Hi, I want us to build our own two-station turntable positioner for robot welding, with an arc screen across the middle. It's for job shops: the robot welds on one side while someone loads the other, then it swings round. Each workpiece must also roll over about its long axis, as far as a full turn either way. Figure on 60 a year and about €50,000 to make.

Each station takes 1000 kg, with the centre of gravity up to 150 mm off the rolling axis. Customers' fixtures are 2.15 x 0.75 m. They bolt down with M12 at 150 mm pitch in two rows 720 mm apart, and locate on two 16 mm pins, 300 mm apart, at each end, with 2100 mm from end to end. Fixture and work sweep a 500 mm radius when they roll. I want the exchange done in 6 s, half a turn either way from home because cells get built left- and right-handed, and half a roll in 4 s. Everything has to come back within 1 mm, or the robot misses the seam. Loading height should be 700 to 900 mm, and a 1.9 m tall operator standing at the loading edge mustn't see the arc. Welding current is 350 A continuous. Spatter and grinding dust get everywhere, so keep drives and cables covered.

The cells have four M24 floor anchors on a 900 mm square and give us a 2 m radius to swing in. Stay under 2 m high and 2.5 t, which is what customers' cranes lift. Supply is three-phase 200 V, with 10 kW of motors in all. The cell's safety controller must know which station is where, to PL d of ISO 13849-1. We have the usual fabrication and machine shop, with welding, cutting, turning, milling, bending and painting. Foundries, forges, moulders, gear cutters, heat treaters, grinders and printing bureaus are all within reach.

**Design reasoning**

I start with what the work does to the machine. A 1000 kg load 150 mm off its rolling axis asks 9810 x 0.15 = 1.47 kN m. With only one station loaded, and that load's centre at its outermost, 1.0 m from the swing axis, it tips the turntable with 9.8 kN m. The swing axis is vertical, so gravity asks no torque of its motor; inertia does. I estimate that at 5,000 kg m² with both stations full.

**Two frames on one beam**

I put the rolling axes 850 mm either side of the swing axis and 920 mm above the floor. The nearest fixed edge is that of the 800 mm top plate, at z 595. It lies √(450² + 325²) = 555 mm from a rolling axis, so the 500 mm work circle clears. During the swing the plate's corners come within 446 mm, so the beam may swing only with both frames level and their work on top. That becomes a rule in the controller.

A frame held at one end would need no tail bearing, but it would sag nearly ten times as far as one held at both. I hold both ends, which leaves about 6 kN at each. The frame is 2180 x 800 mm, of 80 x 80 x 8 tube with 12 mm strips faced and drilled for the fixtures. I crank it so that the fixture face lies 103 mm from the axis. Work whose centre is 200 mm above the face is then 97 mm off the axis. On a straight frame it would be 252 mm off and ask 2.5 kN m. The crank also puts the loading face at 817 mm.

Each long rail has two 150 x 50 mm fork openings in its outer wall. Stress at their corners reverses as the frame rolls, so the rails are hot-finished S355 and the corners are milled to R 8.

The beam carries each loaded arm as a twist: 4.9 kN x 0.85 m = 4.2 kN m at each end, over 1.05 m. A rolled H-section 400 mm deep has a torsion constant near 3.6 x 10⁶ mm⁴, which lets the rolling axis drop about 13 mm. A closed box of 10 mm plate, 400 deep and 300 to 360 wide, is about a hundred times stiffer and drops it some 0.1 mm, before its windows are counted. Beam and arms are therefore boxes.

I could cast them. Patterns for beam and arms would have to be paid off on 60 machines a year, and 16 mm iron walls in place of 10 mm steel would add some 300 kg, which uses up the 2.5 t limit. So they are S235 plate, laser-cut, welded, stress relieved, and faced only where something bolts on.

**Swinging without play**

A slewing ring with a pinion is the usual answer. But 0.2 mm of play in a mesh at 250 mm radius is 1.35 mm at a frame's far corner, 1.69 m out, so it would need an index pin too. A hollow cycloidal reducer is bearing and last gear in one. It bears 34 kN m of tilt against 9.8, and its lost motion is under 1 arcmin, or 0.5 mm at that corner. That saves a ring, a pin and their fitting.

Its input is driven beside the cable way by a 25-tooth pinion and a 105-tooth gear, hobbed in 16MnCr5 and case-hardened. With 57:1 that makes 239:1. A 4 kW motor gives 19.1 x 239 x 0.75 = 3.4 kN m at 50°/s. The ramp takes 0.87 / (3400 / 5000) = 1.3 s, so half a turn takes 3.6 + 1.3 = 4.9 s.

Since the swing always comes back, I need no slip ring. Seven torsion cables rise through the hollow and hang free for 1.06 m between two clamps, which is 175° a metre at the ends of travel.

**Rolling the work**

The frame's own weight adds 0.23 kN m, so each roll drive needs 1.70. A 3 kW motor through 171:1 gives 14.3 x 171 x 0.8 = 1.95 kN m at 70°/s, and the reducer is rated 2.0. A motor in line with the reducer would stand about 60 mm out through the arm's outer wall. A 1:1 bevel gearbox lays it along the arm, covered, with its plugs toward the beam. Twelve M12 screws hold the driven bracket: 12 x 65 kN x 0.15 x 0.085 m = 9.9 kN m of friction, against 44 x 171 = 7.5 kN m when the brake slams on.

The tail end turns in a 22214 spherical roller bearing, which forgives misalignment. It floats 3 mm each way; a frame 60 K warmer than the beam grows 1.6 mm.

**Stopping after a full turn**

Half a turn either way is 360° of travel. A fixed block would meet a fixed dog before that. So the dog on the top plate throws a lever under the beam, pivoted 1 m from the axis, against one pair of buffers or the other. They meet at 186.7°. A loaded swing at full speed carries ½ x 5000 x 0.873² = 1.9 kJ, and a motor still pushing at its 7.5 kN m peak adds 1.2 kJ by 196°; rotor and gears bring the sum to about 3.2 kJ. I estimate that the pair takes 3.6 kJ. Past that the lever lands on a steel anvil right behind the dog, with a blow I put at 140 kN. Lever and pivot post are therefore tempered 42CrMo4, and dog and box S355.

**Keeping the current out of the bearings**

Left alone, 350 A would find its way through reducers and rollers. Each frame is insulated from its driven bracket by a laminate plate, bushed screws and ceramic dowels, and each tail housing from its arm by a laminate liner and bushed screws. What is left is the path I want: tail bracket, shaft, brass collector, and a sprung copper-graphite brush rated 500 A, then 70 mm² cable.

**Putting it together and getting back in**

The top plate is built up as a unit with reducer, gears and motor, and lowered onto the pedestal. Turntable and beam follow, then the arms. Welded arms never line up by themselves. Each is shimmed with a ground plate and shifted on its screws until a station's two seats agree within 0.1 mm, and only then are its dowel holes reamed through flange and pad. Frames, cables, covers, skirt and screen come last.

The swing motor comes out downward with its pinion. A frame motor is drawn back and lowered through the arm's bottom, and its gearbox then leaves by a side hatch. The brush is reached through the tail arm's hatch.

**Against the brief**

- Payload: met. 1.70 kN m needed, 1.95 available. The margin ends near 175 mm of offset. Fatigue at the fork openings and in the welds of frames and arms is still to be worked out.
- Fixtures, pins and M12 pitch: met, on a 2180 x 800 mm frame with rows 720 mm and pins 300 and 2100 mm apart.
- 500 mm work circle: met at the stations (555 mm); the swing needs level frames with the work on top.
- Exchange in 6 s: met by calculation, 4.9 s, once both frames are level. A frame left rolled over adds up to 2.7 s and misses it, so welds must end level. Half a roll in 4 s: 2.6 s plus a ramp of 1.22 x 250 / 2200 = 0.14 s for the work at the drive's 3.9 kN m peak, met. Both directions: met, as is the full turn of roll.
- Return within 1 mm: missed at the tail end of a frame 60 K warmer, which grows 1.6 mm; there the robot must search for its seams. Cold, it is to be tested. The swing uses up to 0.5 mm; the roll drives add theirs.
- Loading height: met, 817 mm.
- Arc out of sight: met for direct view. The lowest line from the work circle over the 1715 mm screen is 2.1 m above the floor at the loading edge. Reflected light would also come under the beam and through the 5 mm slot under the screen, and either can burn a loader's eyes. A rubber strip on the screen's sill shuts the slot. A skirt of welding curtain hangs under the beam to 150 mm above the floor; it starts 570 mm from the swing axis, because the top plate's corners reach 545. The cell's cables must drop to the floor inside that radius and pass beneath it. Some light still gets under the skirt, and between it and the pedestal, so before release what passes must be measured at the loading edge, and a fixed curtain put round the pedestal if it is too much.
- 350 A: met by brush and socket, at 500 A each. The 70 mm² cable carries about 350 A in free air, and less in the bundle. Heating there is to be worked out and tested, and 95 mm² taken if it needs it.
- Covered drives and cables: met. Screws shut the M10 holes in arms and top plate. Rubber plugs shut the gauge-pin holes for zeroing the axes, in top plate and drive arms, and the 30 mm grease hole in the drum round the swing reducer. The turntable is 612 mm square, as wide as the drum; at the saddle's 560 mm it would leave up to 23 mm of the drum open at either end. It can't grow much more, since the stop lever's tip passes 8 mm outside the drum. A brush strip inside the drum closes the 3 mm between drum and turntable.
- Anchors, 200 V and 10 kW: met, with 4 + 3 + 3 kW. It must be anchored in use.
- 2 m radius and height: met, 1742 mm at the drive arms' corners, about 1750 mm at the widest work, and 1715 mm high.
- 2.5 t: met on paper. I specify 2,255 kg, which is what the pieces add up to, since slings are chosen by it. Two M24 eyes lift it, with screen and end covers off.
- PL d: the two station switches are rated for it; the whole function is to be validated in the cell.
- 60 a year: plate, bar and bought drives suit it, with no patterns or moulds.
- €50,000: not costed, which must be done before release. Welded plate, the reducer that is also the bearing, and cables instead of a slip ring serve it.

Two weak spots stay open. Under full load, with no help from the fixture, the frame sags about 1 mm, and the other way when rolled over, so seams should be taught under load; where loads vary, stiffer rails are needed. And the end stop has only about 12% of energy in hand before steel meets steel, by my estimate; the buffers' maker must confirm it, or the swing motor's peak torque must come down.

design.py (build123d, millimetres) builds the pieces and their assembly, and ends with product, the parts list, where each made piece names the folder of its shop programs. Its other words: bodies: what moves as one, the first standing still; joins: how the copies of a body hold; joints: a tree, each at 0 in the pose drawn; stops: copies that meet at the end of a range; couples: gears, screws, belts and cables; followers: pushed along until they touch; springs: their two ends; cables: drawn only; order: each copy with the way it comes from, and how far; show: about six seconds of the product at work; carries: the load of its use; yearly: how many are made in a year; spec: the ratings, loads, sizes and flows of such a product; drives: what moves each axis; tools: tool points with their payload. Part 1 of 4:

FILE: design.py
"""Three-axis, two-station H-frame welding positioner, 1000 kg a station.

x runs along the arms, y along the beam. The drive arms are at -y, station A is at +x.
"""
import math
from typing import NamedTuple

from build123d import *


# ---------------------------------------------------------------- shop standards
PITCH = {3: 0.5, 4: 0.7, 5: 0.8, 6: 1, 8: 1.25, 10: 1.5, 12: 1.75, 16: 2, 24: 3}
FINE = 1  # pitch of the grease ports and the switches
CLEARANCE = {3: 3.4, 4: 4.5, 5: 5.5, 6: 6.6, 8: 9, 10: 11, 12: 13.5, 16: 17.5}
HEAD = {3: 5.5, 4: 7, 5: 8.5, 6: 10, 8: 13, 10: 16, 12: 18, 16: 24}  # ISO 4762
SOCKET = {3: 2.5, 4: 3, 5: 4, 6: 5, 8: 6, 10: 8, 12: 10, 16: 14}
COUNTERBORE = {6: 11, 8: 15, 10: 18, 12: 20, 16: 26}
SUNK = 0.5  # a sunk head lies this far under the face
FIT = 0.04  # play of a spigot, off its diameter
MILLED_FIT = 0.15  # the same where bore or spigot is circled with an end mill
LEAD = 0.5  # lead-in chamfer of bores
EDGE = 1  # chamfer of spigots and turned rims
EDGE_BREAK = 0.5  # chamfer on the open cut edges of pieces that are too large to tumble, for hands and paint
KEY_WAY_R = 0.5  # in the corners of a hub's keyway
WALL = 10  # plate of pedestal, beam and arms
SHIM_T = 3  # fitted shims and insulating plates
COVER_T, COVER_SCREW, COVER_SCREW_L = 2, 5, 10
UP, DOWN = (Align.CENTER, Align.CENTER, Align.MIN), (Align.CENTER, Align.CENTER, Align.MAX)


class Holes(NamedTuple):
    """Like holes along z, from z = face to z = to. kind: drill, tap, ream or sunk (for a cap screw's head). A covered hole is reamed through another piece, so it has no lead-in; a broken one has its mouth chamfered for the hand."""
    kind: str
    places: list
    size: float
    face: float
    to: float = 0
    blind: bool = False
    fine: bool = False
    covered: bool = False
    broken: bool = False

    @property
    def pitch(self):
        return FINE if self.fine else PITCH[self.size]

    @property
    def way(self):
        return 1 if self.to > self.face else -1

    @property
    def depth(self):
        return abs(self.to - self.face)


def clear(places, screw, face, to=0):
    return Holes("drill", places, CLEARANCE[screw], face, to)


def polar(r, angle, centre=(0, 0)):
    return (centre[0] + r * math.cos(math.radians(angle)), centre[1] + r * math.sin(math.radians(angle)))


def bolt_circle(d, count, start=0, centre=(0, 0)):
    return [polar(d / 2, start + k * 360 / count, centre) for k in range(count)]


def row(count, pitch):
    return [(k - (count - 1) / 2) * pitch for k in range(count)]


def grid(xs, ys, centre=(0, 0)):
    return [(centre[0] + x, centre[1] + y) for x in xs for y in ys]


def rim_of(w, h, inset, across, high, centre=(0, 0)):
    """Screws round the edge of a w x h cover."""
    xs, ys = row(across, (w - 2 * inset) / (across - 1)), row(high, (h - 2 * inset) / (high - 1))
    return grid(xs, (ys[0], ys[-1]), centre) + grid((xs[0], xs[-1]), ys[1:-1], centre)


def section(*corners):
    """A turned section from (diameter, z) corners; a third number chamfers that corner. Gives (r, z) points."""
    points = [Vector(c[0] / 2, c[1]) for c in corners]
    out = []
    for k, (corner, p) in enumerate(zip(corners, points)):
        beside = (points[k - 1], points[(k + 1) % len(points)])
        out += [p + (q - p).normalized() * corner[2] for q in beside] if len(corner) > 2 else [p]
    return [(round(p.X, 4), round(p.Y, 4)) for p in out]


# ---------------------------------------------------------------- base and pedestal
BASE, BASE_T, BASE_CLIP = 1000, 25, 30
FOOT, FOOT_T = 200, 20
ANCHOR_PITCH, ANCHOR_D = 900, 26  # M24 floor anchors
BASE_TOP = FOOT_T + BASE_T
PEDESTAL_X, PEDESTAL_Y, PEDESTAL_TOP = 740, 780, 570
RIM_T, RIM_W = 22, 55  # faced after welding
PEDESTAL_WALL_H = PEDESTAL_TOP - RIM_T - BASE_TOP
SIDE_COVER, SIDE_COVER_Z, SIDE_WINDOW = (510, 410), 295, (460, 360)
SIDE_COVER_SCREWS = rim_of(*SIDE_COVER, 12, 3, 3)
PANEL, PANEL_T, PANEL_Z, PANEL_WINDOW = (370, 165), 4, 250, (334, 125)
PANEL_SCREWS = rim_of(*PANEL, 9, 3, 2)
AXIS_SOCKETS, AXIS_SOCKET_CUTOUT = grid(row(3, 80), [0]), (35, 65)  # size 10B bulkhead housings
AXIS_SOCKET_SCREWS = grid(row(2, 32), row(2, 83))
SIGNAL_SOCKET, SIGNAL_SOCKET_CUTOUT, SIGNAL_SOCKET_SCREWS = (145, -5), 21, grid([0], row(2, 30))  # size 3A housing
RETURN_SOCKET, RETURN_SOCKET_D = (-145, 35), 24
RETURN_SOCKET_BACK, RETURN_LUG_SPLAY = 36, 22
RETURN_KEYS, RETURN_KEY_PLAY = (29, 5, 3.5), 0.3  # two keys under its collar stand in notches of the plate, and take the plug's twist: span, width, depth
AIR_WAY, AIR_WAY_D = (-145, -33), 12  # spare, and plugged
# The top plate's corners pass under the frames: work is free to 555 from a frame's axis at the stations, but to 440 in the swing, which is made with level frames.
DECK, DECK_T, DECK_CLIP = 800, 25, 30
DECK_TOP = PEDESTAL_TOP + DECK_T
DECK_BOLTS = grid(row(2, 700), row(3, 360)) + grid(row(2, 200), row(2, 720))
DECK_EYES = bolt_circle(720, 4, 45)  # for M10 eyes that lift the top plate with its drive, 350 kg, and nothing more
DECK_DOWELS = grid([180], [360]) + grid([-180], [-360])
DRUM_D, DRUM_T, DRUM_H = 612, 3, 72
DRUM_BRUSH = (3, 20)  # width and height of the strip that closes the gap under the turntable

# ---------------------------------------------------------------- axis 1
# A hollow cycloidal reducer is bearing and last gear of the swing in one. Its heights count from its flange's seat in the top plate.
SWING_RATIO, SWING_SEAT_DEPTH = 57, 3
SWING_REDUCER_Z = DECK_TOP - SWING_SEAT_DEPTH
SWING_REDUCER_D, SWING_REDUCER_PILOT, SWING_REDUCER_FLANGE, SWING_REDUCER_TOP, SWING_REDUCER_BACK = 520, 440, 45, 70, 47
SWING_OUTPUT_D, SWING_OUTPUT_LAND, SWING_OUTPUT_FACE, SWING_OUTPUT_FLOOR, SWING_RACE_Z = 400, 300, 81, 63, 20
SWING_HOLLOW, SWING_INPUT_D, SWING_INPUT_TOP, SWING_INPUT_FLANGE_D, SWING_INPUT_FLANGE_T, SWING_INPUT_END = 104, 130, 45, 180, 14, 62
SWING_REDUCER_BOLTS, SWING_OUTPUT_BOLTS, HOUSING_BOLTS, GEAR_BOLTS = bolt_circle(480, 24, 7.5), bolt_circle(350, 24, 7.5), bolt_circle(425, 6), bolt_circle(160, 8, 22.5)
# Face rings keep the grease in: the pan's lies between the grease and its screws, the centre gear's between its screws and the cables' way.
HOUSING_O_RING, GEAR_O_RING = (405, 3), (124, 3)  # bore and cord
# Beside the cables' way, a pinion on the motor's shaft drives a centre gear on the reducer's input. Both run in the reducer's grease.
MODULE, GEAR_TEETH, PINION_TEETH, PRESSURE_ANGLE, BACKLASH = 2.5, 105, 25, 20, 0.08
PINION_AT = (0, -MODULE * (GEAR_TEETH + PINION_TEETH) / 2)
GEAR_T, GEAR_RECESS, GEAR_HUB_H, GEAR_SEAL = 24, 3, 23, (130, 160, 12)  # DIN 3760 A
GEAR_WEB = GEAR_T - GEAR_RECESS
GEAR_Z = SWING_REDUCER_Z - SWING_INPUT_END - GEAR_WEB
GEAR_CLAMPING = bolt_circle(220, 4)
PINION_H, PINION_HUB_D, PINION_HUB_H = 76, 55, 48
END_WASHER_D, END_WASHER_T, END_SCREW, END_SCREW_L, END_SCREW_CONE = 50, 8, 12, 25, 26.9  # ISO 10642
HOUSING_D, HOUSING_RIM_H, HOUSING_INSIDE, HOUSING_FLOOR, HOUSING_SEAT, HOUSING_H = 460, 30, 400, 22, 63, 75  # the pan that shuts the gears in
HOUSING_Z = SWING_REDUCER_Z - SWING_REDUCER_BACK - HOUSING_SEAT
PINION_WAY, ADAPTER_T, ADAPTER_RECESS, ADAPTER_SPIGOT, ADAPTER_SPIGOT_H = 72, 27, 5, 80, 6  # the motor comes out downward with its pinion
ADAPTER_BOLTS = grid(row(2, 140), row(2, 66))
FACE_O_RING, MOTOR_O_RING, FACE_GROOVE_W, FACE_GROOVE_DEPTH = (90, 3), (124, 3), 4, 2.3  # bore and cord
SWING_MOTOR_Z = HOUSING_Z - ADAPTER_T
# Fresh grease goes in under the pan and drives the old out at a plug in the reducer's flange, behind a hole in the drum.
GREASE_PORT, GREASE_PORT_DEPTH, GREASE_WAY = 10, 11, 5
SWING_INLET, SWING_OUTLET_ANGLE, SWING_OUTLET_Z, SWING_OUTLET_HOLE = (-120, 120), 135, 33, 30
SLEEVE_D, SLEEVE_BORE, SLEEVE_FLANGE_D, SLEEVE_FLANGE_T, SLEEVE_UP, SLEEVE_DOWN = 96, 84, 134, 8, 65, 175  # turns with the output
SLEEVE_BOLTS = bolt_circle(120, 3, 90)
# The cables hang in a loop between two DIN 3015-1 clamps of group 7, one on a stand on the base plate and one on a bridge in the beam.
CLAMP, CLAMP_BORE, CLAMP_BOLTS, CLAMP_PLATE_T, GRIP_D = (121, 30, 93), 75, grid(row(2, 94), [0]), 5, 76
LOOP_R, LOOP_Z, LOW_CLAMP_Z, HIGH_CLAMP_Z, STAND_W, BRIDGE_H = 110, 200, 240, 910, 130, 60
# Two safety switches look up at one steel flag under the turntable, which stands over one of them at each station.
SWITCHES, SWITCH_GAP, SWITCH_L, SWITCH_PLUG = bolt_circle(560, 2), 3, 65, (0, 12, FINE, 42, 15)
FLAG_D, FLAG_PLAY, FLAG_L, FLAG_HEAD_D, FLAG_HEAD_T, FLAG_SEAT_D = 20, 0.2, 40, 25, 5, 26  # it hangs by its head in a counterbore, which the saddle shuts
HOLDER_D, HOLDER_H, HOLDER_FLANGE_D, HOLDER_FLANGE_T, HOLDER_HOLE = 29, 50, 60, 6, 30  # a switch comes out downward in its holder
HOLDER_BOLTS = bolt_circle(46, 2, 90)
SWING_ZERO, SWING_ZERO_D = [(-282, -150)], 12  # a gauge pin through turntable and top plate masters axis 1

# ---------------------------------------------------------------- end stop of axis 1
# A dog on the top plate throws a lever under the beam against a pair of buffers, which it meets at 186.7 degrees either way; they are changed from outside.
# The pair takes 3.6 kJ. A loaded swing at full speed, with rotor and gears, and with the motor still pushing at its peak, brings 3.2 kJ.
# At the buffers' full stroke, at 196 degrees, the lever lands flat on an anvil right behind the dog, which is then 22 short of its tip. Lever, dog and box bear those 140 kN.
DOG_AT, DOG_D, DOG_H, DOG_SPIGOT, DOG_SPIGOT_L = (0, 355), 60, 70, 40, 20
LEVER_PIVOT_R, LEVER_Z, LEVER_THROW, LEVER_SQUEEZE = 1000, 612, 8.5, 4.8  # degrees to the buffers, and on to the anvil
LEVER_L, LEVER_T, LEVER_H, LEVER_HUB, LEVER_HUB_H, LEVER_CLIP = 686, 50, 84, 56, 107, 10  # it lies on the box's floor, whose friction keeps it where it was thrown
POST_D, POST_PLAY, POST_FLANGE_D, POST_FLANGE_T, POST_BOLTS = 25, 0.1, 60, 8, bolt_circle(44, 2, 90)
BUFFER_D, BUFFER_L, BUFFER_NOSE, BUFFERS_ALONG, BUFFER_UP = 90, 68, 70, (455, 575), 46
CHEEK_T, CHEEK_BACK, CHEEK_FRONT, STOP_BACK_W, BULGE_WINDOW = 20, 22, 670, 300, (84, 58)  # a squeezed buffer bulges through the floor
STOP_MOUTH_R, CHEEK_LAND = 395, 8  # the floor's front clears the dog and its weld; the beam's bottom is widened over the cheeks and their welds
ANVIL_W, ANVIL_H, ANVIL_ALONG = 25, 80, 652
CHEEK_OFF = LEVER_T / 2 + BUFFER_L
ANVIL_SLOPE = math.tan(math.radians(LEVER_SQUEEZE))
ANVIL_T = CHEEK_OFF - LEVER_T / 2 / math.cos(math.radians(LEVER_SQUEEZE)) - ANVIL_ALONG * ANVIL_SLOPE

# ---------------------------------------------------------------- turntable, beam and screen
SADDLE, SADDLE_T, TURNTABLE_T = (600, 560), 22, 28  # both are faced where they meet
BEAM_Z, BEAM_H = 720, 400
BEAM_TOP, AXIS_Z = BEAM_Z + BEAM_H, BEAM_Z + BEAM_H // 2
TURNTABLE_Z = BEAM_Z - SADDLE_T - TURNTABLE_T
TURNTABLE_SEAT_BORE = SWING_OUTPUT_LAND - 10
STOP_H = BEAM_Z - LEVER_Z
CABLE_WAY_D, CLAMPING_D = 100, 8
TURNTABLE_CLAMPING = grid(row(2, 360), row(2, 360))
SADDLE_BOLTS = grid(row(2, 550), row(4, 150))
SADDLE_DOWELS, SADDLE_DOWEL = grid([0], row(2, 500)), (16, 40)  # hardened; they take the end stop's blow, and the beam's bottom shuts them in
BEAM_L, BEAM_MID_W, BEAM_END_W, BEAM_MID_L, BEAM_TAPER_END, BEAM_BEND = 2956, 360, 300, 900, 1100, 16
END_PLATE_W, END_PLATE_T = 350, 12
GUSSET_Y, GUSSET_T, GUSSET_H, GUSSET_TOP, GUSSET_FOOT, GUSSET_TOE, GUSSET_COPE = 260, 12, 282, 58, 115, 45, 25
END_DIAPHRAGM_Y, COPE, GROMMET_HOLE, CABLE_Z = 1140, 15, 80, 1000
MID_COVER, END_COVER, END_COVER_Y, BEAM_COVER_R, BEAM_COVER_LAP = (380, 250), (320, 190), 990, 20, 25
BEAM_COVERS = [(MID_COVER, 0), (END_COVER, -END_COVER_Y), (END_COVER, END_COVER_Y)]
LIFTING_BAR, LIFTING_Y, LIFTING_EYE = (260, 80, 30), 1060, 24  # two M24 eyes, 1800 kg each, lift the whole machine with screen and end covers off
SCREEN_L, SCREEN_TOP, SCREEN_TUBE, SCREEN_WALL, SCREEN_R = 2950, 1715, 40, 2, 4  # cold-formed tube to EN 10219
SCREEN_SHEET_T, SCREEN_SHEET_X = 1.5, 1
SCREEN_FOOT, SCREEN_FEET, SCREEN_BOLT_X, SCREEN_ACCESS_D = (260, 40, 5), (-1300, -340, 340, 1300), -7, 14
FOOT_BOLTS = grid(row(3, 100), [-SCREEN_BOLT_X])
SCREEN_BOLTS = [(at + u, v) for at in SCREEN_FEET for u, v in FOOT_BOLTS]
SCREEN_Z = BEAM_TOP + SCREEN_FOOT[2]
SCREEN_H = SCREEN_TOP - SCREEN_Z
SCREEN_BAY = ((SCREEN_L - 3 * SCREEN_TUBE) / 2, SCREEN_H - 2 * SCREEN_TUBE)
VENT_D = 6
SCREEN_STRIP = (30, 3)  # height and thickness; it shuts the slot between sill and beam
# A curtain under the beam stops reflected light. It starts outside the top plate's corners, which reach 545 from axis 1, and ends above the anchors and the cell's cables.
SKIRT_X, SKIRT_R, SKIRT_FOOT, SKIRT_T, SKIRT_RAIL = 40, 570, 150, 2, (400, 30, 5)


def beam_cover_screws(size, at=0):
    return rim_of(*size, 13, 3, 2, (at, 0))


# ---------------------------------------------------------------- arms
class Arm(NamedTuple):
    out: int  # the way from its inner face to its outer face, along y
    inner: float
    width: float
    depth: float
    tip: float
    corner: float
    root: float  # middle of its root flange
    flange: float
    bolt_pitch: float
    window: tuple  # in flange and diaphragm
    seat: tuple  # bore, spigot and collar of its seat ring
    seat_bolts: list
    tip_holes: list

    def y(self, across):
        return self.out * (self.inner + across)

    @property
    def middle(self):
        return self.y(self.width / 2)

    @property
    def hatch_x(self):
        return self.tip - self.corner - 8 - HATCH[0] / 2

    @property
    def bolts(self):
        return grid(row(5, self.bolt_pitch), row(2, ROOT_BOLT_ROWS))

    @property
    def dowels(self):
        return grid(row(2, 3 * self.bolt_pitch), [ROOT_BOLT_ROWS / 2])


AXIS_X = 850
REDUCER_PILOT = 220
# Pads and flanges are faced after welding. A shim between them is ground to suit, and the arm is shifted on its screws
# until a station's two seats are in line within 0.1. Until then the flange has only pilot holes for its dowels, and the pad none:
# with the screws tight, each is drilled and reamed through flange and pad in one pass.
PAD_T, ROOT_FLANGE_T, ROOT_BOLT_ROWS, PAD_WINDOW, DOWEL_PILOT = 17, 20, 366, (120, 220), 8
ROOT_X = BEAM_END_W / 2 + PAD_T + SHIM_T + ROOT_FLANGE_T
DRIVE_ARM = Arm(-1, 1155, 285, 330, 1030, 50, -1310, 320, 68, (200, 250), (REDUCER_PILOT + MILLED_FIT, 278, 290), bolt_circle(250, 16, 11.25), [(-76, -110), (70, 110)])
TAIL_ARM = Arm(1, 1225, 190, 310, 1015, 40, 1320, 220, 48, (120, 200), (160, 204, 216), bolt_circle(180, 6), [(0, -96), (0, 96)])
ARMS = (DRIVE_ARM, TAIL_ARM)
ARM_SUNK, RIB_X, ARM_EYE_INSET = 15, 600, 50  # the M10 eye is for handling an arm alone
ARM_COVER, ARM_COVER_R, ARM_COVER_X, ARM_WINDOW = (200, 120), 12, (385, 815), (160, 76)
ARM_COVER_SCREWS = rim_of(*ARM_COVER, 12, 2, 2)
HATCH, HATCH_WINDOW = (320, 270), (280, 226)  # the gearbox, once its motor is off, or the brush comes out this way
HATCH_SCREWS = rim_of(*HATCH, 11, 3, 2)
MOTOR_WAY, MOTOR_WAY_X, MOTOR_COVER = (390, 190), 530, (430, 230)  # a frame motor is drawn back and lowered through its arm's bottom
MOTOR_COVER_SCREWS = rim_of(*MOTOR_COVER, 10, 4, 2)
COLLAR_T, SEAT_L, WELD_GAP, WINDOW_R = 10, 30, 0.6, 15

# ---------------------------------------------------------------- fixture frames and their brackets
FRAME_L, FRAME_W, FRAME_Y, FRAME_TUBE = 2180, 800, 40, 80
FRAME_WALL, FRAME_R = 8, 12  # hot-finished tube to EN 10210; its wall carries the load round the fork openings
FRAME_CRANK, STRIP_T, FIXTURE_PITCH = 155, 12, 150  # from the axis to the tubes' middle; M12 fixture holes
FIXTURE_PINS, FIXTURE_PIN_D = grid(row(2, 2 * FIXTURE_PITCH), [0]), 16  # H7 holes in the faced short strips locate a fixture
FORK_WAY, FORK_PITCH = (150, 50), 890
FORK_R = 8  # the corners are milled, and round enough for a stress that reverses as the frame turns
BRACKET_W, BRACKET_T, BRACKET_UP, BRACKET_DOWN, BRACKET_CLIP, BRACKET_GAP = 200, 20, 260, 125, 20, 25
BRACKET_PILOT, TAIL_BRACKET_BOLTS = 40, bolt_circle(120, 6, 30)
# The driven bracket has as many screws as the reducer's output, between those on the same circle; their friction holds 9.9 kN m, against 7.5 in a brake stop.
OUTPUT_CIRCLE, OUTPUT_SCREWS = 170, 12
BRACKET_BOLTS = bolt_circle(OUTPUT_CIRCLE, OUTPUT_SCREWS, 180 / OUTPUT_SCREWS)
BRACKET_DOWELS, BRACKET_DOWEL = bolt_circle(120, 2), (12, 28)  # hardened; they stand on the floors of blind holes in the flanges, and the brackets' blind holes shut them in
BRACKET_DOWEL_DEPTH = BRACKET_DOWEL[1] / 2
BRACKET_WASHER = (13, 24, 3)  # hardened
BRACKET_SPAN = FRAME_L + 2 * (BRACKET_GAP + BRACKET_T)
# The welding current leaves a frame at its tail end only: a steel shim lies on that pad, and an insulating plate on the driven one.
FRAME_PAD_T, SHELF_T, SHELF_L = 17, 17, BRACKET_GAP + FRAME_TUBE
SHELF_HEEL, SHELF_STEP = 15, 3  # the shelf is faced after welding, up to its weld
SHELF_Y = FRAME_CRANK + FRAME_TUBE / 2 + FRAME_PAD_T + SHIM_T
SHELF_BOLTS, SHELF_DOWELS = grid(row(2, 160), row(2, 40)), grid(row(2, 50), [0])
CERAMIC_DOWEL, CERAMIC_PLAY = (10, 35), 0.02  # too brittle to press, it is bonded into the driven pad with retaining compound
BRACKET_RIB_PITCH, BRACKET_RIB_L, BRACKET_RIB_TOE = 110, 85, 5


class Bush(NamedTuple):
    """A flanged insulating bush round a screw, under a thick hardened DIN 7349 washer as wide as its flange."""
    screw: int
    flange: float
    length: float
    washer: tuple  # hole, outside, thickness

    @property
    def hole(self):
        return self.screw + 2.5

    @property
    def grip(self):
        return self.flange + self.washer[2]


SHELF_BUSH, TAIL_BUSH = Bush(12, 3, 19, (13, 30, 6)), Bush(10, 3, 15, (10.5, 25, 4))
DRIVE_FACE_Y, TAIL_FACE_Y = FRAME_Y - BRACKET_SPAN / 2, FRAME_Y + BRACKET_SPAN / 2

# ---------------------------------------------------------------- axes 2 and 3, driven end; z runs from the bracket's back toward the frame
FRAME_RATIO = 171
DISC_D, DISC_T, PILOT_L = 345, 20, 12
DISC_BOSS_D, DISC_BOSS_H, DISC_RECESS = 216, 5, 3
FRAME_ZERO_R, FRAME_ZERO_D = 160, 8  # a gauge pin through drive flange and arm masters the axis
REDUCER_Z = DRIVE_ARM.y(-COLLAR_T) - DRIVE_FACE_Y
REDUCER_D, REDUCER_FLANGE, REDUCER_BACK, REDUCER_MOUTH, OUTPUT_D, INPUT_D = 280, 22, 75, 160, 200, 40
DISC_WEB = DISC_T + DISC_BOSS_H - DISC_RECESS
OUTPUT_FACE = -DISC_WEB - REDUCER_Z
OUTPUT_BOLTS, OUTPUT_DOWEL, REDUCER_BACK_BOLTS = bolt_circle(OUTPUT_CIRCLE, OUTPUT_SCREWS), [polar(60, 90)], bolt_circle(192, 8, 22.5)
# The flange's recess centres it on the reducer's output. The dowel only clocks it, in a radial slot that takes up the scatter of their distance.
OUTPUT_DOWEL_D, OUTPUT_DOWEL_DEPTH = 10, 12
DOWEL_SLOT = (OUTPUT_DOWEL_D + 4, OUTPUT_DOWEL_D + FIT)  # length and width
LID_D, LID_T, LID_SPIGOT = 218, 20, 15  # the reducer's adapter
LID_SEAL, LID_SEAL_END = (INPUT_D, 62, 8), 12  # DIN 3760 A
O_RING, O_RING_GROOVE = (155, 3), (155.2, 4, 8)  # bore and cord; the groove's floor and its two walls
LID_PORTS = bolt_circle(146, 2, 90)  # grease in below and out above, both in line with the hatch
BEVEL_BOX, BEVEL_REACH, BEVEL_FLANGE, BEVEL_FLANGE_T, BEVEL_PILOT, BEVEL_SHAFT = 120, 140, 124, 10, 90, 25
BEVEL_PILOT_H, BEVEL_BOLTS = 8, bolt_circle(152, 4, 45)
BEVEL_Z = REDUCER_Z - REDUCER_BACK - LID_T - BEVEL_FLANGE_T - BEVEL_BOX / 2
BEVEL_KEY, BEVEL_KEY_Z = (8, 7, 32, 4, 3.3), 111

# ---------------------------------------------------------------- servo motors: flange 180, pilot 114.3, shaft 35 x 79
MOTOR_SQUARE, MOTOR_CLIP, MOTOR_FLANGE_T, MOTOR_PILOT, MOTOR_SHAFT, MOTOR_SHAFT_L = 180, 16, 18, 114.3, 35, 79
MOTOR_SHOULDER, MOTOR_BOLTS = 4, bolt_circle(200, 4, 45)
MOTOR_KEY, MOTOR_KEY_Z = (10, 8, 50, 5, 3.3), 48
SWING_MOTOR_L, FRAME_MOTOR_L, BRAKE_D, BRAKE_L, ENCODER_D, ENCODER_L = 195, 170, 164, 50, 110, 40
POWER_PLUG, ENCODER_PLUG = (104, 32, 1.5, 55, 38), (68, 17, 1, 40, 23)  # distance from the shaft, thread, pitch, length, nut
PLUG_GRIP = 10

# ---------------------------------------------------------------- idle end; z runs from the bracket's back into the arm
TAIL_FLANGE_D, TAIL_FLANGE_T, TAIL_BEARING_Z, TAIL_FLOAT = 150, 20, 44, 3
TAIL_BEARING = (70, 125, 31)  # spherical roller bearing 22214
LOCKNUT, TAIL_RELIEF = (92, 14, 2), (66.8, 72, 76)  # KMK 14, M70 x 2; the thread's relief
TAIL_THREAD_END, TAIL_SHAFT_L = 91, 118
FRONT_SEAL, BACK_SEAL = (80, 100, 10), (60, 80, 8)  # DIN 3760 A
TAIL_SEAT_Z = TAIL_ARM.y(-COLLAR_T) - TAIL_FACE_Y
# A laminate liner and bushed screws insulate the housing from its arm, so that no welding current crosses the bearing.
TAIL_HOUSING_D, TAIL_HOUSING_Z, TAIL_HOUSING_END, TAIL_LIP_D = 210, 24, 94, 90
LINER_Z, LINER_BORE = TAIL_SEAT_Z - SHIM_T, TAIL_ARM.seat[0] - 2 * SHIM_T
CAP_D, CAP_T, CAP_BORE = 152, 14, 112
CAP_NIPPLE, CAP_NIPPLE_ANGLE, CAP_NIPPLE_DEPTH, CAP_GREASE_R = 6, 30, 8, 48
# Fresh grease goes in behind the bearing and drives the old through it, to a valve in the housing's rim that opens well under the seals' 0.5 bar.
VALVE_THREAD, VALVE_ANGLE, VALVE_DEPTH, VALVE_WAY_R = 6, CAP_NIPPLE_ANGLE + 180, 8, 56
VALVE_Z = (TAIL_HOUSING_Z + LINER_Z) / 2
CAP_SPIGOT = TAIL_HOUSING_END - TAIL_BEARING_Z - TAIL_BEARING[2] - TAIL_FLOAT
CAP_BOLTS, STANDOFFS, STANDOFF_L = bolt_circle(139, 3), bolt_circle(139, 3, 60), 80
COLLECTOR_D, COLLECTOR_T, COLLECTOR_RECESS, COLLECTOR_BOLTS = 100, 18, 6, bolt_circle(36, 3)
BRUSH_D, BRUSH_T, BRUSH_PINS, BRUSH_PIN = 90, 25, grid([0], row(2, 60)), (8, 50)
BRUSH_Z, BRUSH_LIFT = TAIL_SHAFT_L + COLLECTOR_T, 6
INSULATOR_T, INSULATOR_HOLE, INSULATOR_Z = 10, 30, TAIL_HOUSING_END + CAP_T + STANDOFF_L
INSULATOR_WASHER = (6.4, 12, 1.6)  # ISO 7089 M6
SPRING_D, SPRING_WIRE, SPRING_COILS, SPRING_FREE, SPRING_L = 13, 1.6, 7, 39, INSULATOR_Z - BRUSH_Z - BRUSH_T
BRUSH_PIN_HOLE = BRUSH_PIN[1] - INSULATOR_T - SPRING_L + BRUSH_LIFT
KEEPER, KEEPER_AT, KEEPER_SEAT = (8, 40, 6), [(-30, 0)], (15, 4)  # ISO 7379; it keeps the brush on its pins and leaves it 7 to wear


class Lug(NamedTuple):
    t: float
    width: float
    length: float  # from the hole
    barrel: float
    hole: float
    washer: tuple  # DIN 6798 A: hole, outside, thickness

    @property
    def high(self):
        return self.barrel / 2 + 0.5

    @property
    def grip(self):
        return self.t + self.washer[2]


RETURN_LUG, EARTH_LUG = Lug(4, 24, 58, 18, 10.5, (10.5, 18, 0.9)), Lug(2, 15, 30, 7, 8.4, (8.4, 15, 0.8))  # 70 mm2 for M10 and 10 mm2 for M8

# ---------------------------------------------------------------- cables
POWER_D, ENCODER_CABLE_D, RETURN_D, SWITCH_CABLE_D, EARTH_D = 14, 8, 17, 5, 7
BUNDLE = {POWER_D: (10, -19), ENCODER_CABLE_D: (22, -3), RETURN_D: (11, 17)}  # station A's places on axis 1; B's are mirrored
EARTH_WAY = (-24, 8)
BASE_EARTHS, BEAM_EARTH = [(220, 200), (-160, 212)], (100, 80)  # on bare metal, a screw for each lead

# ---------------------------------------------------------------- holes of the made pieces
BASE_HOLES = [Holes("tap", BASE_EARTHS, 8, BASE_T)]
CLAMP_HOLES = [Holes("tap", CLAMP_BOLTS, 6, WALL)]
SIDE_WALL_HOLES = [Holes("tap", SIDE_COVER_SCREWS, COVER_SCREW, WALL)]
FRONT_WALL_HOLES = [Holes("tap", PANEL_SCREWS, COVER_SCREW, WALL)]
RIM_HOLES = [Holes("tap", DECK_BOLTS, 16, RIM_T), Holes("ream", DECK_DOWELS, 12, RIM_T)]
PANEL_HOLES = [Holes("tap", [(x + u, y + v) for x, y in AXIS_SOCKETS for u, v in AXIS_SOCKET_SCREWS], 4, PANEL_T),
               Holes("tap", [(SIGNAL_SOCKET[0] + u, SIGNAL_SOCKET[1] + v) for u, v in SIGNAL_SOCKET_SCREWS], 3, PANEL_T)]
DECK_HOLDER_BOLTS = [(x + u, y + v) for x, y in SWITCHES for u, v in HOLDER_BOLTS]
DECK_HOLES = [Holes("tap", DECK_EYES, 10, DECK_T), Holes("sunk", DECK_BOLTS, 16, DECK_T), Holes("tap", DECK_HOLDER_BOLTS, 6, 0, 14, True), Holes("ream", DECK_DOWELS, 12, 0, 14, True),
              Holes("tap", SWING_REDUCER_BOLTS, 16, DECK_T - SWING_SEAT_DEPTH), Holes("ream", SWING_ZERO, SWING_ZERO_D, DECK_T)]
HOUSING_ADAPTER_BOLTS = [(PINION_AT[0] + x, PINION_AT[1] + y) for x, y in ADAPTER_BOLTS]
HOUSING_HOLES = [clear(HOUSING_BOLTS, 8, 0, HOUSING_SEAT), Holes("tap", HOUSING_ADAPTER_BOLTS, 8, 0, 14, True), Holes("tap", [SWING_INLET], GREASE_PORT, 0, HOUSING_FLOOR, fine=True)]
GEAR_HOLES = [Holes("sunk", GEAR_BOLTS, 8, 0, GEAR_WEB), Holes("drill", GEAR_CLAMPING, CLAMPING_D, 0, GEAR_T)]
HOLDER_HOLES = [Holes("drill", [(0, 0)], 17, HOLDER_H, -HOLDER_FLANGE_T), Holes("tap", [(0, 0)], 18, HOLDER_H, HOLDER_H - 32, True, True), clear(HOLDER_BOLTS, 6, -HOLDER_FLANGE_T)]
ADAPTER_HOLES = [Holes("sunk", ADAPTER_BOLTS, 8, 0, ADAPTER_T), Holes("tap", MOTOR_BOLTS, 12, 0, ADAPTER_T)]
SLEEVE_HOLES = [clear(SLEEVE_BOLTS, 5, SLEEVE_FLANGE_T)]
LEVER_HOLES = [Holes("ream", [(0, 0)], POST_D, 0, LEVER_HUB_H)]
POST_HOLES = [clear(POST_BOLTS, 6, -POST_FLANGE_T)]
CHEEK_HOLES = [clear(grid(BUFFERS_ALONG, [BUFFER_UP]), 12, CHEEK_T)]
STOP_FLOOR_HOLES = [Holes("ream", [(0, 0)], POST_D, 0, WALL), Holes("tap", POST_BOLTS, 6, 0, WALL)]
TURNTABLE_HOLES = [Holes("drill", TURNTABLE_CLAMPING, CLAMPING_D, TURNTABLE_T), Holes("sunk", SWING_OUTPUT_BOLTS, 12, TURNTABLE_T, SWING_SEAT_DEPTH), Holes("drill", SWITCHES[:1], FLAG_D, TURNTABLE_T),
                   Holes("tap", SADDLE_BOLTS, 12, TURNTABLE_T), Holes("ream", SADDLE_DOWELS, SADDLE_DOWEL[0], TURNTABLE_T, TURNTABLE_T - SADDLE_DOWEL[1] / 2, True),
                   Holes("ream", SWING_ZERO, SWING_ZERO_D, TURNTABLE_T)]
SADDLE_HOLES = [Holes("sunk", SADDLE_BOLTS, 12, SADDLE_T, broken=True), Holes("ream", SADDLE_DOWELS, SADDLE_DOWEL[0], 0, SADDLE_T), clear(SWING_ZERO, SWING_ZERO_D, 0, SADDLE_T)]
BEAM_BOTTOM_HOLES = [Holes("tap", [BEAM_EARTH], 8, WALL), Holes("ream", [(-LEVER_PIVOT_R, 0)], POST_D, 0, WALL)]
LIFTING_HOLES = [Holes("tap", [(0, 0)], LIFTING_EYE, LIFTING_BAR[2])]
BEAM_TOP_HOLES = [Holes("tap", [p for size, at in BEAM_COVERS for p in beam_cover_screws(size, at)], COVER_SCREW, WALL),
                  Holes("tap", SCREEN_BOLTS, 8, WALL)]
DISC_HOLES = [Holes("sunk", OUTPUT_BOLTS, 12, 0, -DISC_WEB), Holes("tap", BRACKET_BOLTS, 12, 0, -DISC_WEB),
              Holes("ream", BRACKET_DOWELS, BRACKET_DOWEL[0], 0, -BRACKET_DOWEL_DEPTH, True), Holes("ream", [(FRAME_ZERO_R, 0)], FRAME_ZERO_D, 0, -DISC_T)]
ARM_ZERO_HOLES = [Holes("ream", [(-FRAME_ZERO_R, 0)], FRAME_ZERO_D, 0, WALL)]
ARM_BOTTOM_HOLES = [Holes("tap", [(MOTOR_WAY_X - AXIS_X + x, DRIVE_ARM.root - DRIVE_ARM.middle + y) for x, y in MOTOR_COVER_SCREWS], COVER_SCREW, WALL)]
LID_HOLES = [clear(REDUCER_BACK_BOLTS, 8, -LID_T), Holes("tap", BEVEL_BOLTS, 8, -LID_T, 12 - LID_T, True),
             Holes("drill", LID_PORTS, GREASE_WAY, -LID_T, LID_SPIGOT), Holes("tap", LID_PORTS, GREASE_PORT, -LID_T, GREASE_PORT_DEPTH - LID_T, True, True)]
BRACKET_DOWEL_HOLES = Holes("ream", BRACKET_DOWELS, BRACKET_DOWEL[0], 0, BRACKET_DOWEL_DEPTH + SUNK, True)
BRACKET_HOLES, TAIL_BRACKET_HOLES = ([clear(bolts, 12, BRACKET_T), BRACKET_DOWEL_HOLES] for bolts in (BRACKET_BOLTS, TAIL_BRACKET_BOLTS))
SHELF_HOLES = [Holes("drill", SHELF_BOLTS, SHELF_BUSH.hole, SHELF_T), Holes("ream", SHELF_DOWELS, 10, SHELF_T)]
FRAME_PAD_HOLES = [Holes("tap", SHELF_BOLTS, 12, FRAME_PAD_T), Holes("ream", SHELF_DOWELS, 10, FRAME_PAD_T)]
PAD_PLATE_HOLES = [Holes("drill", SHELF_BOLTS, SHELF_BUSH.hole, SHIM_T), clear(SHELF_DOWELS, 10, SHIM_T)]
LONG_STRIP_HOLES = [Holes("tap", grid(row(15, FIXTURE_PITCH), [0]), 12, 0, STRIP_T, broken=True)]
SHORT_STRIP_HOLES = [Holes("tap", grid(row(4, FIXTURE_PITCH), [0]), 12, 0, STRIP_T, broken=True), Holes("ream", FIXTURE_PINS, FIXTURE_PIN_D, 0, STRIP_T)]
# The rails are open behind the fixture holes, so that no fixture screw bottoms; the corner holes end on the mitres
LONG_RAIL_HOLES = [clear(LONG_STRIP_HOLES[0].places[1:-1], 12, -FRAME_TUBE / 2, FRAME_WALL - FRAME_TUBE / 2)]
SHORT_RAIL_HOLES = [clear(holes.places, holes.size, -FRAME_TUBE / 2, FRAME_WALL - FRAME_TUBE / 2) for holes in SHORT_STRIP_HOLES]
SILL_HOLES = [Holes("drill", SCREEN_BOLTS, SCREEN_ACCESS_D, SCREEN_TUBE / 2, SCREEN_TUBE / 2 - SCREEN_WALL, broken=True),
              clear(SCREEN_BOLTS, 8, -SCREEN_TUBE / 2, SCREEN_WALL - SCREEN_TUBE / 2),
              Holes("drill", [(0, 0)], VENT_D, SCREEN_TUBE / 2, SCREEN_TUBE / 2 - SCREEN_WALL)]
TAIL_SHAFT_HOLES = [Holes("tap", TAIL_BRACKET_BOLTS, 12, 0, TAIL_FLANGE_T), Holes("ream", BRACKET_DOWELS, BRACKET_DOWEL[0], 0, BRACKET_DOWEL_DEPTH, True),
                    Holes("tap", COLLECTOR_BOLTS, 6, TAIL_SHAFT_L, TAIL_SHAFT_L - 16, True)]
TAIL_HOUSING_HOLES = [Holes("drill", TAIL_ARM.seat_bolts, TAIL_BUSH.hole, TAIL_HOUSING_Z, LINER_Z), Holes("tap", CAP_BOLTS, 6, TAIL_HOUSING_END, TAIL_HOUSING_END - 14, True),
                      Holes("drill", [polar(VALVE_WAY_R, VALVE_ANGLE)], GREASE_WAY, TAIL_BEARING_Z - TAIL_FLOAT, VALVE_Z, True)]
VALVE_PORT = Rot(0, 0, VALVE_ANGLE) * Pos(TAIL_HOUSING_D / 2, 0, VALVE_Z) * Rot(0, 90, 0)
VALVE_PORT_HOLES = [Holes("drill", [(0, 0)], GREASE_WAY, 0, VALVE_WAY_R - 3 - TAIL_HOUSING_D / 2, True), Holes("tap", [(0, 0)], VALVE_THREAD, 0, -VALVE_DEPTH, True)]
LINER_HOLES = [Holes("drill", TAIL_ARM.seat_bolts, TAIL_BUSH.hole, 0, SHIM_T)]
CAP_HOLES = [clear(CAP_BOLTS, 6, CAP_T), Holes("tap", STANDOFFS, 6, CAP_T), Holes("drill", [polar(CAP_GREASE_R, CAP_NIPPLE_ANGLE)], GREASE_WAY, 0, CAP_T / 2, True)]
CAP_PORT = Rot(0, 0, CAP_NIPPLE_ANGLE) * Pos(CAP_D / 2, 0, CAP_T / 2) * Rot(0, 90, 0)
CAP_PORT_HOLES = [Holes("drill", [(0, 0)], GREASE_WAY, 0, CAP_GREASE_R - 3 - CAP_D / 2, True), Holes("tap", [(0, 0)], CAP_NIPPLE, 0, -CAP_NIPPLE_DEPTH, True)]
COLLECTOR_HOLES = [Holes("sunk", COLLECTOR_BOLTS, 6, COLLECTOR_T)]
INSULATOR_HOLES = [clear(STANDOFFS, 6, INSULATOR_T), Holes("ream", BRUSH_PINS, BRUSH_PIN[0], 0, INSULATOR_T), clear(KEEPER_AT, KEEPER[0], INSULATOR_T)]


def pad_holes(arm):
    return [Holes("tap", arm.bolts, 12, PAD_T), Holes("ream", arm.dowels, 10, PAD_T, covered=True)]


def flange_holes(arm):
    return [Holes("sunk", arm.bolts, 12, 0, ROOT_FLANGE_T, broken=True), Holes("ream", arm.dowels, 10, 0, ROOT_FLANGE_T)]


def outer_side_holes(arm):
    return [Holes("tap", [(arm.hatch_x - AXIS_X + x, y) for x, y in HATCH_SCREWS], COVER_SCREW, WALL)]


def arm_top_holes(arm):
    return [Holes("tap", [(at - AXIS_X + x, y) for at in ARM_COVER_X for x, y in ARM_COVER_SCREWS], COVER_SCREW, WALL),
            Holes("tap", [(arm.tip - ARM_EYE_INSET - AXIS_X, 0)], 10, WALL)]


def tip_holes(arm):
    return [Holes("tap", arm.tip_holes, 10, WALL, broken=True)]


def seat_holes(arm):
    return [Holes("tap", arm.seat_bolts, 10, 0, -SEAT_L)]


# ---------------------------------------------------------------- sections of the turned pieces
GEAR_SEAL_Z = HOUSING_FLOOR - GEAR_SEAL[2] - 1
HOUSING_SECTION = section((GEAR_SEAL[0] + 6, 0, LEAD), (SWING_REDUCER_PILOT, 0, EDGE), (SWING_REDUCER_PILOT, HOUSING_H - HOUSING_RIM_H), (HOUSING_D, HOUSING_H - HOUSING_RIM_H, EDGE),
                          (HOUSING_D, HOUSING_H, EDGE), (SWING_REDUCER_PILOT, HOUSING_H, EDGE), (SWING_REDUCER_PILOT, HOUSING_SEAT), (HOUSING_INSIDE, HOUSING_SEAT, LEAD),
                          (HOUSING_INSIDE, HOUSING_FLOOR), (GEAR_SEAL[1], HOUSING_FLOOR, LEAD), (GEAR_SEAL[1], GEAR_SEAL_Z), (GEAR_SEAL[0] + 6, GEAR_SEAL_Z))
GEAR_TIP_D, PINION_TIP_D = MODULE * (GEAR_TEETH + 2), MODULE * (PINION_TEETH + 2)
GEAR_SECTION = section((SWING_HOLLOW, -GEAR_HUB_H, LEAD), (GEAR_SEAL[0], -GEAR_HUB_H, 2), (GEAR_SEAL[0], 0), (GEAR_TIP_D, 0, EDGE), (GEAR_TIP_D, GEAR_T, EDGE),
                       (SWING_INPUT_FLANGE_D, GEAR_T, LEAD), (SWING_INPUT_FLANGE_D, GEAR_WEB), (SWING_HOLLOW, GEAR_WEB, LEAD))
PINION_SECTION = section((MOTOR_SHAFT, 0, LEAD), (PINION_HUB_D, 0, EDGE), (PINION_HUB_D, PINION_HUB_H), (PINION_TIP_D, PINION_HUB_H, EDGE), (PINION_TIP_D, PINION_H, EDGE), (MOTOR_SHAFT, PINION_H, LEAD))
END_WASHER_SECTION = section((CLEARANCE[END_SCREW], 0), (END_WASHER_D, 0, LEAD), (END_WASHER_D, END_WASHER_T, EDGE), (END_SCREW_CONE, END_WASHER_T),
                             (CLEARANCE[END_SCREW], END_WASHER_T - (END_SCREW_CONE - CLEARANCE[END_SCREW]) / 2))
POST_SECTION = section((0, -POST_FLANGE_T), (POST_FLANGE_D, -POST_FLANGE_T, EDGE), (POST_FLANGE_D, 0, LEAD), (POST_D - POST_PLAY, 0), (POST_D - POST_PLAY, STOP_H + 2 * WALL + EDGE, EDGE),
                       (0, STOP_H + 2 * WALL + EDGE))
DOG_SECTION = section((0, -DOG_SPIGOT_L), (DOG_SPIGOT, -DOG_SPIGOT_L, EDGE), (DOG_SPIGOT, 0), (DOG_D, 0, EDGE), (DOG_D, DOG_H, 2), (0, DOG_H))
FLAG_SECTION = section((0, 0), (FLAG_D - FLAG_PLAY, 0, LEAD), (FLAG_D - FLAG_PLAY, FLAG_L - FLAG_HEAD_T), (FLAG_HEAD_D, FLAG_L - FLAG_HEAD_T), (FLAG_HEAD_D, FLAG_L, LEAD), (0, FLAG_L))
HOLDER_SECTION = section((0, -HOLDER_FLANGE_T), (HOLDER_FLANGE_D, -HOLDER_FLANGE_T, EDGE), (HOLDER_FLANGE_D, 0), (HOLDER_D, 0), (HOLDER_D, HOLDER_H, EDGE), (0, HOLDER_H))
SLEEVE_SECTION = section((SLEEVE_BORE, -SLEEVE_DOWN, 3), (SLEEVE_D, -SLEEVE_DOWN, EDGE), (SLEEVE_D, 0), (SLEEVE_FLANGE_D, 0), (SLEEVE_FLANGE_D, SLEEVE_FLANGE_T, EDGE),
                         (SLEEVE_D, SLEEVE_FLANGE_T), (SLEEVE_D, SLEEVE_UP, EDGE), (SLEEVE_BORE, SLEEVE_UP, 3))
DISC_SECTION = section((0, -DISC_WEB), (OUTPUT_D, -DISC_WEB), (OUTPUT_D, -DISC_T - DISC_BOSS_H, LEAD), (DISC_BOSS_D, -DISC_T - DISC_BOSS_H, LEAD), (DISC_BOSS_D, -DISC_T),
                       (DISC_D, -DISC_T, EDGE), (DISC_D, 0, EDGE), (BRACKET_PILOT - FIT, 0), (BRACKET_PILOT - FIT, PILOT_L, EDGE), (0, PILOT_L))
LID_SECTION = section((BEVEL_PILOT, -LID_T, LEAD), (LID_D, -LID_T, EDGE), (LID_D, 0, LEAD), (REDUCER_MOUTH - FIT, 0), (REDUCER_MOUTH - FIT, LID_SPIGOT, EDGE),
                      (INPUT_D + 6, LID_SPIGOT, LEAD), (INPUT_D + 6, LID_SEAL_END), (LID_SEAL[1], LID_SEAL_END), (LID_SEAL[1], BEVEL_PILOT_H + 1 - LID_T, EDGE), (BEVEL_PILOT, BEVEL_PILOT_H + 1 - LID_T))

TAIL_SHAFT_SECTION = section((0, -PILOT_L), (BRACKET_PILOT - FIT, -PILOT_L, EDGE), (BRACKET_PILOT - FIT, 0), (TAIL_FLANGE_D, 0, EDGE), (TAIL_FLANGE_D, TAIL_FLANGE_T, EDGE),
                             (FRONT_SEAL[0], TAIL_FLANGE_T, EDGE), (FRONT_SEAL[0], TAIL_BEARING_Z, 1.5), (TAIL_BEARING[0], TAIL_BEARING_Z), (TAIL_BEARING[0], TAIL_THREAD_END, 1.5),
                             (BACK_SEAL[0], TAIL_THREAD_END), (BACK_SEAL[0], TAIL_SHAFT_L, 1.5), (0, TAIL_SHAFT_L))
FRONT_SEAL_END = TAIL_HOUSING_Z + FRONT_SEAL[2] + 1
TAIL_HOUSING_SECTION = section((FRONT_SEAL[1], TAIL_HOUSING_Z, LEAD), (TAIL_HOUSING_D, TAIL_HOUSING_Z, EDGE), (TAIL_HOUSING_D, LINER_Z, LEAD), (LINER_BORE - MILLED_FIT, LINER_Z),
                               (LINER_BORE - MILLED_FIT, TAIL_HOUSING_END, EDGE), (TAIL_BEARING[1], TAIL_HOUSING_END, EDGE), (TAIL_BEARING[1], TAIL_BEARING_Z - TAIL_FLOAT),
                               (TAIL_LIP_D, TAIL_BEARING_Z - TAIL_FLOAT), (TAIL_LIP_D, FRONT_SEAL_END), (FRONT_SEAL[1], FRONT_SEAL_END))
LINER_SECTION = section((LINER_BORE, 0, LEAD), (TAIL_HOUSING_D, 0), (TAIL_HOUSING_D, SHIM_T), (TAIL_ARM.seat[0] - MILLED_FIT, SHIM_T),
                        (TAIL_ARM.seat[0] - MILLED_FIT, SHIM_T + SEAT_L, EDGE), (LINER_BORE, SHIM_T + SEAT_L))
CAP_SECTION = section((CAP_BORE, -CAP_SPIGOT, LEAD), (TAIL_BEARING[1] - FIT, -CAP_SPIGOT, EDGE), (TAIL_BEARING[1] - FIT, 0), (CAP_D, 0, LEAD), (CAP_D, CAP_T, EDGE),
                      (BACK_SEAL[0] + 6, CAP_T, LEAD), (BACK_SEAL[0] + 6, BACK_SEAL[2] + 1), (BACK_SEAL[1], BACK_SEAL[2] + 1), (BACK_SEAL[1], 0, LEAD), (CAP_BORE, 0))
COLLECTOR_SECTION = section((0, 0), (BACK_SEAL[0] + FIT, 0), (BACK_SEAL[0] + FIT, -COLLECTOR_RECESS, LEAD), (COLLECTOR_D, -COLLECTOR_RECESS, EDGE), (COLLECTOR_D, COLLECTOR_T, EDGE), (0, COLLECTOR_T))


def seat_section(arm, stock=0):
    """stock: on the collar's face and a side in the bore."""
    bore, spigot, collar = arm.seat
    return section((bore - 2 * stock, -SEAT_L, LEAD + stock), (spigot, -SEAT_L, EDGE), (spigot, -COLLAR_T), (collar, -COLLAR_T), (collar, stock, EDGE + stock), (bore - 2 * stock, stock, EDGE + 2 * stock))


# ---------------------------------------------------------------- features that many pieces share
def bore(places, d, face, to):
    with Locations(*[(x, y, min(face, to)) for x, y in places]):
        Cylinder(d / 2, abs(to - face), align=UP, mode=Mode.SUBTRACT)


def lead_in(places, d, face, way=-1):
    with Locations(*[Pos(x, y, face) * Rot(0 if way > 0 else 180, 0, 0) for x, y in places]):
        Cone(d / 2 + LEAD, d / 2, LEAD, align=UP, mode=Mode.SUBTRACT)


def drill(*table):
    for h in table:
        bore(h.places, CLEARANCE[h.size] if h.kind == "sunk" else h.size, h.face, h.to)
        if h.kind == "sunk":
            bore(h.places, COUNTERBORE[h.size], h.face, h.face + h.way * (h.size + SUNK))
        if h.kind == "tap" and h.blind:
            bore(h.places, h.size - h.pitch, h.to, h.to + h.way * 2 * h.pitch)
        if h.broken or h.kind == "ream" and not h.covered:
            lead_in(h.places, COUNTERBORE[h.size] if h.kind == "sunk" else h.size, h.face, h.way)


def break_rim(plate, axis=Axis.Z, openings=False):
    """Chamfers a plate's outline, or its openings too, on its first and last face along that axis."""
    faces = plate.faces().filter_by(axis).sort_by(axis)
    chamfer([edge for face in (faces[0], faces[-1]) for edge in (face if openings else face.outer_wire()).edges()], EDGE_BREAK)


def outline(points, plane=Plane.XY):
    with BuildSketch(plane) as sketch:
        with BuildLine():
            Polyline(*points, close=True)
        make_face()
    return sketch.sketch


def spin(points, mode=Mode.ADD):
    revolve(outline(points, Plane.XZ), Axis.Z, mode=mode)


def groove(floor, top, start, end):
    spin(section((floor, start), (top, start), (top, end), (floor, end)), Mode.SUBTRACT)


def key_seat(key, shaft, z):
    """A closed keyway on +x of a shaft along z."""
    with BuildSketch(Plane.YZ.offset(shaft / 2 - key[3])) as slot:
        with Locations((0, z)):
            SlotOverall(key[2], key[0], rotation=90)
    extrude(slot.sketch, key[1], mode=Mode.SUBTRACT)


def key_way(key, shaft, start, end):
    """A hub's keyway, on +x."""
    with BuildSketch(Plane.XY.offset(start)) as slot:
        RectangleRounded(shaft / 2 + key[4], key[0], KEY_WAY_R, align=(Align.MIN, Align.CENTER))
    extrude(slot.sketch, end - start, mode=Mode.SUBTRACT)


def face_groove(ring):
    """The inner and outer wall of the groove for an O-ring that seals on a face."""
    return [ring[0] + ring[1] + s * FACE_GROOVE_W for s in (-1, 1)]


def toothed(teeth):
    """The outline of hobbed involute teeth, a little proud of their tips; one stands on +x."""
    pitch = MODULE * teeth / 2
    low, high, thick = pitch - 1.25 * MODULE, pitch + 1.1 * MODULE, math.pi * MODULE / 2 - BACKLASH
    base = pitch * math.cos(math.radians(PRESSURE_ANGLE))
    involute = lambda r: math.tan(a := math.acos(min(base / r, 1))) - a
    half = lambda r: math.degrees(thick / 2 / pitch + involute(pitch) - involute(r))
    start, step = max(low, base), 360 / teeth
    radii = [start + (high - start) * (k / 5) ** 1.5 for k in range(6)]
    foot = half(start) + (math.degrees(0.2 * MODULE / low) if low < base else 0)  # the hob's tip rounds the root
    with BuildSketch() as wheel:
        with BuildLine():
            for k in range(teeth):
                for s in (-1, 1):
                    Spline(*[polar(r, k * step + s * half(r)) for r in radii])
                    if low < base:
                        TangentArc(polar(base, k * step + s * half(base)), polar(low, k * step + s * foot), tangent=polar(-1, k * step + s * half(base)))
                ThreePointArc(*[polar(high, k * step + s * half(high)) for s in (-1, 0, 1)])
                ThreePointArc(*[polar(low, k * step + a) for a in (foot, step / 2, step - foot)])
        make_face()
        fillet(wheel.vertices().filter_by(lambda v: math.hypot(v.X, v.Y) < low + 0.01), 0.38 * MODULE)
    return wheel.sketch


# ---------------------------------------------------------------- base and pedestal
def make_base_plate():
    with BuildPart() as plate:
        with BuildSketch() as flat:
            Rectangle(BASE, BASE)
            chamfer(flat.vertices(), BASE_CLIP)
            with GridLocations(ANCHOR_PITCH, ANCHOR_PITCH, 2, 2):
                Circle(ANCHOR_D / 2, mode=Mode.SUBTRACT)
        extrude(amount=BASE_T)
        break_rim(plate, openings=True)
        drill(*BASE_HOLES)
    return plate.part


def make_foot_pad():
    anchor = (FOOT - BASE + ANCHOR_PITCH) / 2
    with BuildPart() as pad:
        with BuildSketch() as flat:
            Rectangle(FOOT, FOOT)
            chamfer(flat.vertices().group_by(Axis.X)[-1].sort_by(Axis.Y)[-1], BASE_CLIP)
            with Locations((anchor, anchor)):
                Circle(ANCHOR_D / 2, mode=Mode.SUBTRACT)
        extrude(amount=FOOT_T)
    return pad.part


def pedestal_wall(width, level, window=None, holes=()):
    """y = 0 lies at the given level above the floor."""
    with BuildPart() as wall:
        with BuildSketch():
            with Locations((0, BASE_TOP + PEDESTAL_WALL_H / 2 - level)):
                Rectangle(width, PEDESTAL_WALL_H)
            if window:
                RectangleRounded(*window, WALL, mode=Mode.SUBTRACT)
        extrude(amount=WALL)
        break_rim(wall)
        drill(*holes)
    return wall.part


def make_pedestal_front():
    return pedestal_wall(PEDESTAL_Y, PANEL_Z, PANEL_WINDOW, FRONT_WALL_HOLES)


def make_pedestal_back():
    return pedestal_wall(PEDESTAL_Y, PANEL_Z)


def make_pedestal_side():
    return pedestal_wall(PEDESTAL_X - 2 * WALL, SIDE_COVER_Z, SIDE_WINDOW, SIDE_WALL_HOLES)


def make_pedestal_rim():
    with BuildPart() as rim:
        with BuildSketch():
            Rectangle(PEDESTAL_X, PEDESTAL_Y)
            RectangleRounded(PEDESTAL_X - 2 * RIM_W, PEDESTAL_Y - 2 * RIM_W, RIM_W, mode=Mode.SUBTRACT)
        extrude(amount=RIM_T)
        break_rim(rim)
        drill(*RIM_HOLES)
    return rim.part


def cover(size, radius, screws, broken=True):
    with BuildPart() as sheet:
        with BuildSketch():
            RectangleRounded(*size, radius)
            with Locations(*screws):
                Circle(CLEARANCE[COVER_SCREW] / 2, mode=Mode.SUBTRACT)
        extrude(amount=COVER_T)
        if broken:
            break_rim(sheet)
    return sheet.part


def make_side_cover():
    return cover(SIDE_COVER, 5, SIDE_COVER_SCREWS)


def make_connector_plate():
    with BuildPart() as plate:
        with BuildSketch():
            RectangleRounded(*PANEL, 3)
            with Locations(*PANEL_SCREWS):
                Circle(CLEARANCE[COVER_SCREW] / 2, mode=Mode.SUBTRACT)
            with Locations(*AXIS_SOCKETS):
                RectangleRounded(*AXIS_SOCKET_CUTOUT, 2, mode=Mode.SUBTRACT)
            with Locations(SIGNAL_SOCKET):
                RectangleRounded(SIGNAL_SOCKET_CUTOUT, SIGNAL_SOCKET_CUTOUT, 2, mode=Mode.SUBTRACT)
            with Locations(RETURN_SOCKET):
                Circle(RETURN_SOCKET_D / 2 + 0.25, mode=Mode.SUBTRACT)
                Rectangle(*(size + RETURN_KEY_PLAY for size in RETURN_KEYS[:2]), mode=Mode.SUBTRACT)
            with Locations(AIR_WAY):
                Circle(AIR_WAY_D / 2, mode=Mode.SUBTRACT)
        extrude(amount=PANEL_T)
        break_rim(plate)
        drill(*PANEL_HOLES)
    return plate.part


def clamp_carrier(width, above, below):
    """The plate that a cable clamp is screwed to; the clamp's middle lies on the origin."""
    with BuildPart() as plate:
        with BuildSketch():
            with Locations((0, (above - below) / 2)):
                Rectangle(width, above + below)
        extrude(amount=WALL)
        drill(*CLAMP_HOLES)
    return plate.part


def make_cable_stand():
    return clamp_carrier(STAND_W, BRIDGE_H / 2, LOW_CLAMP_Z - BASE_TOP)
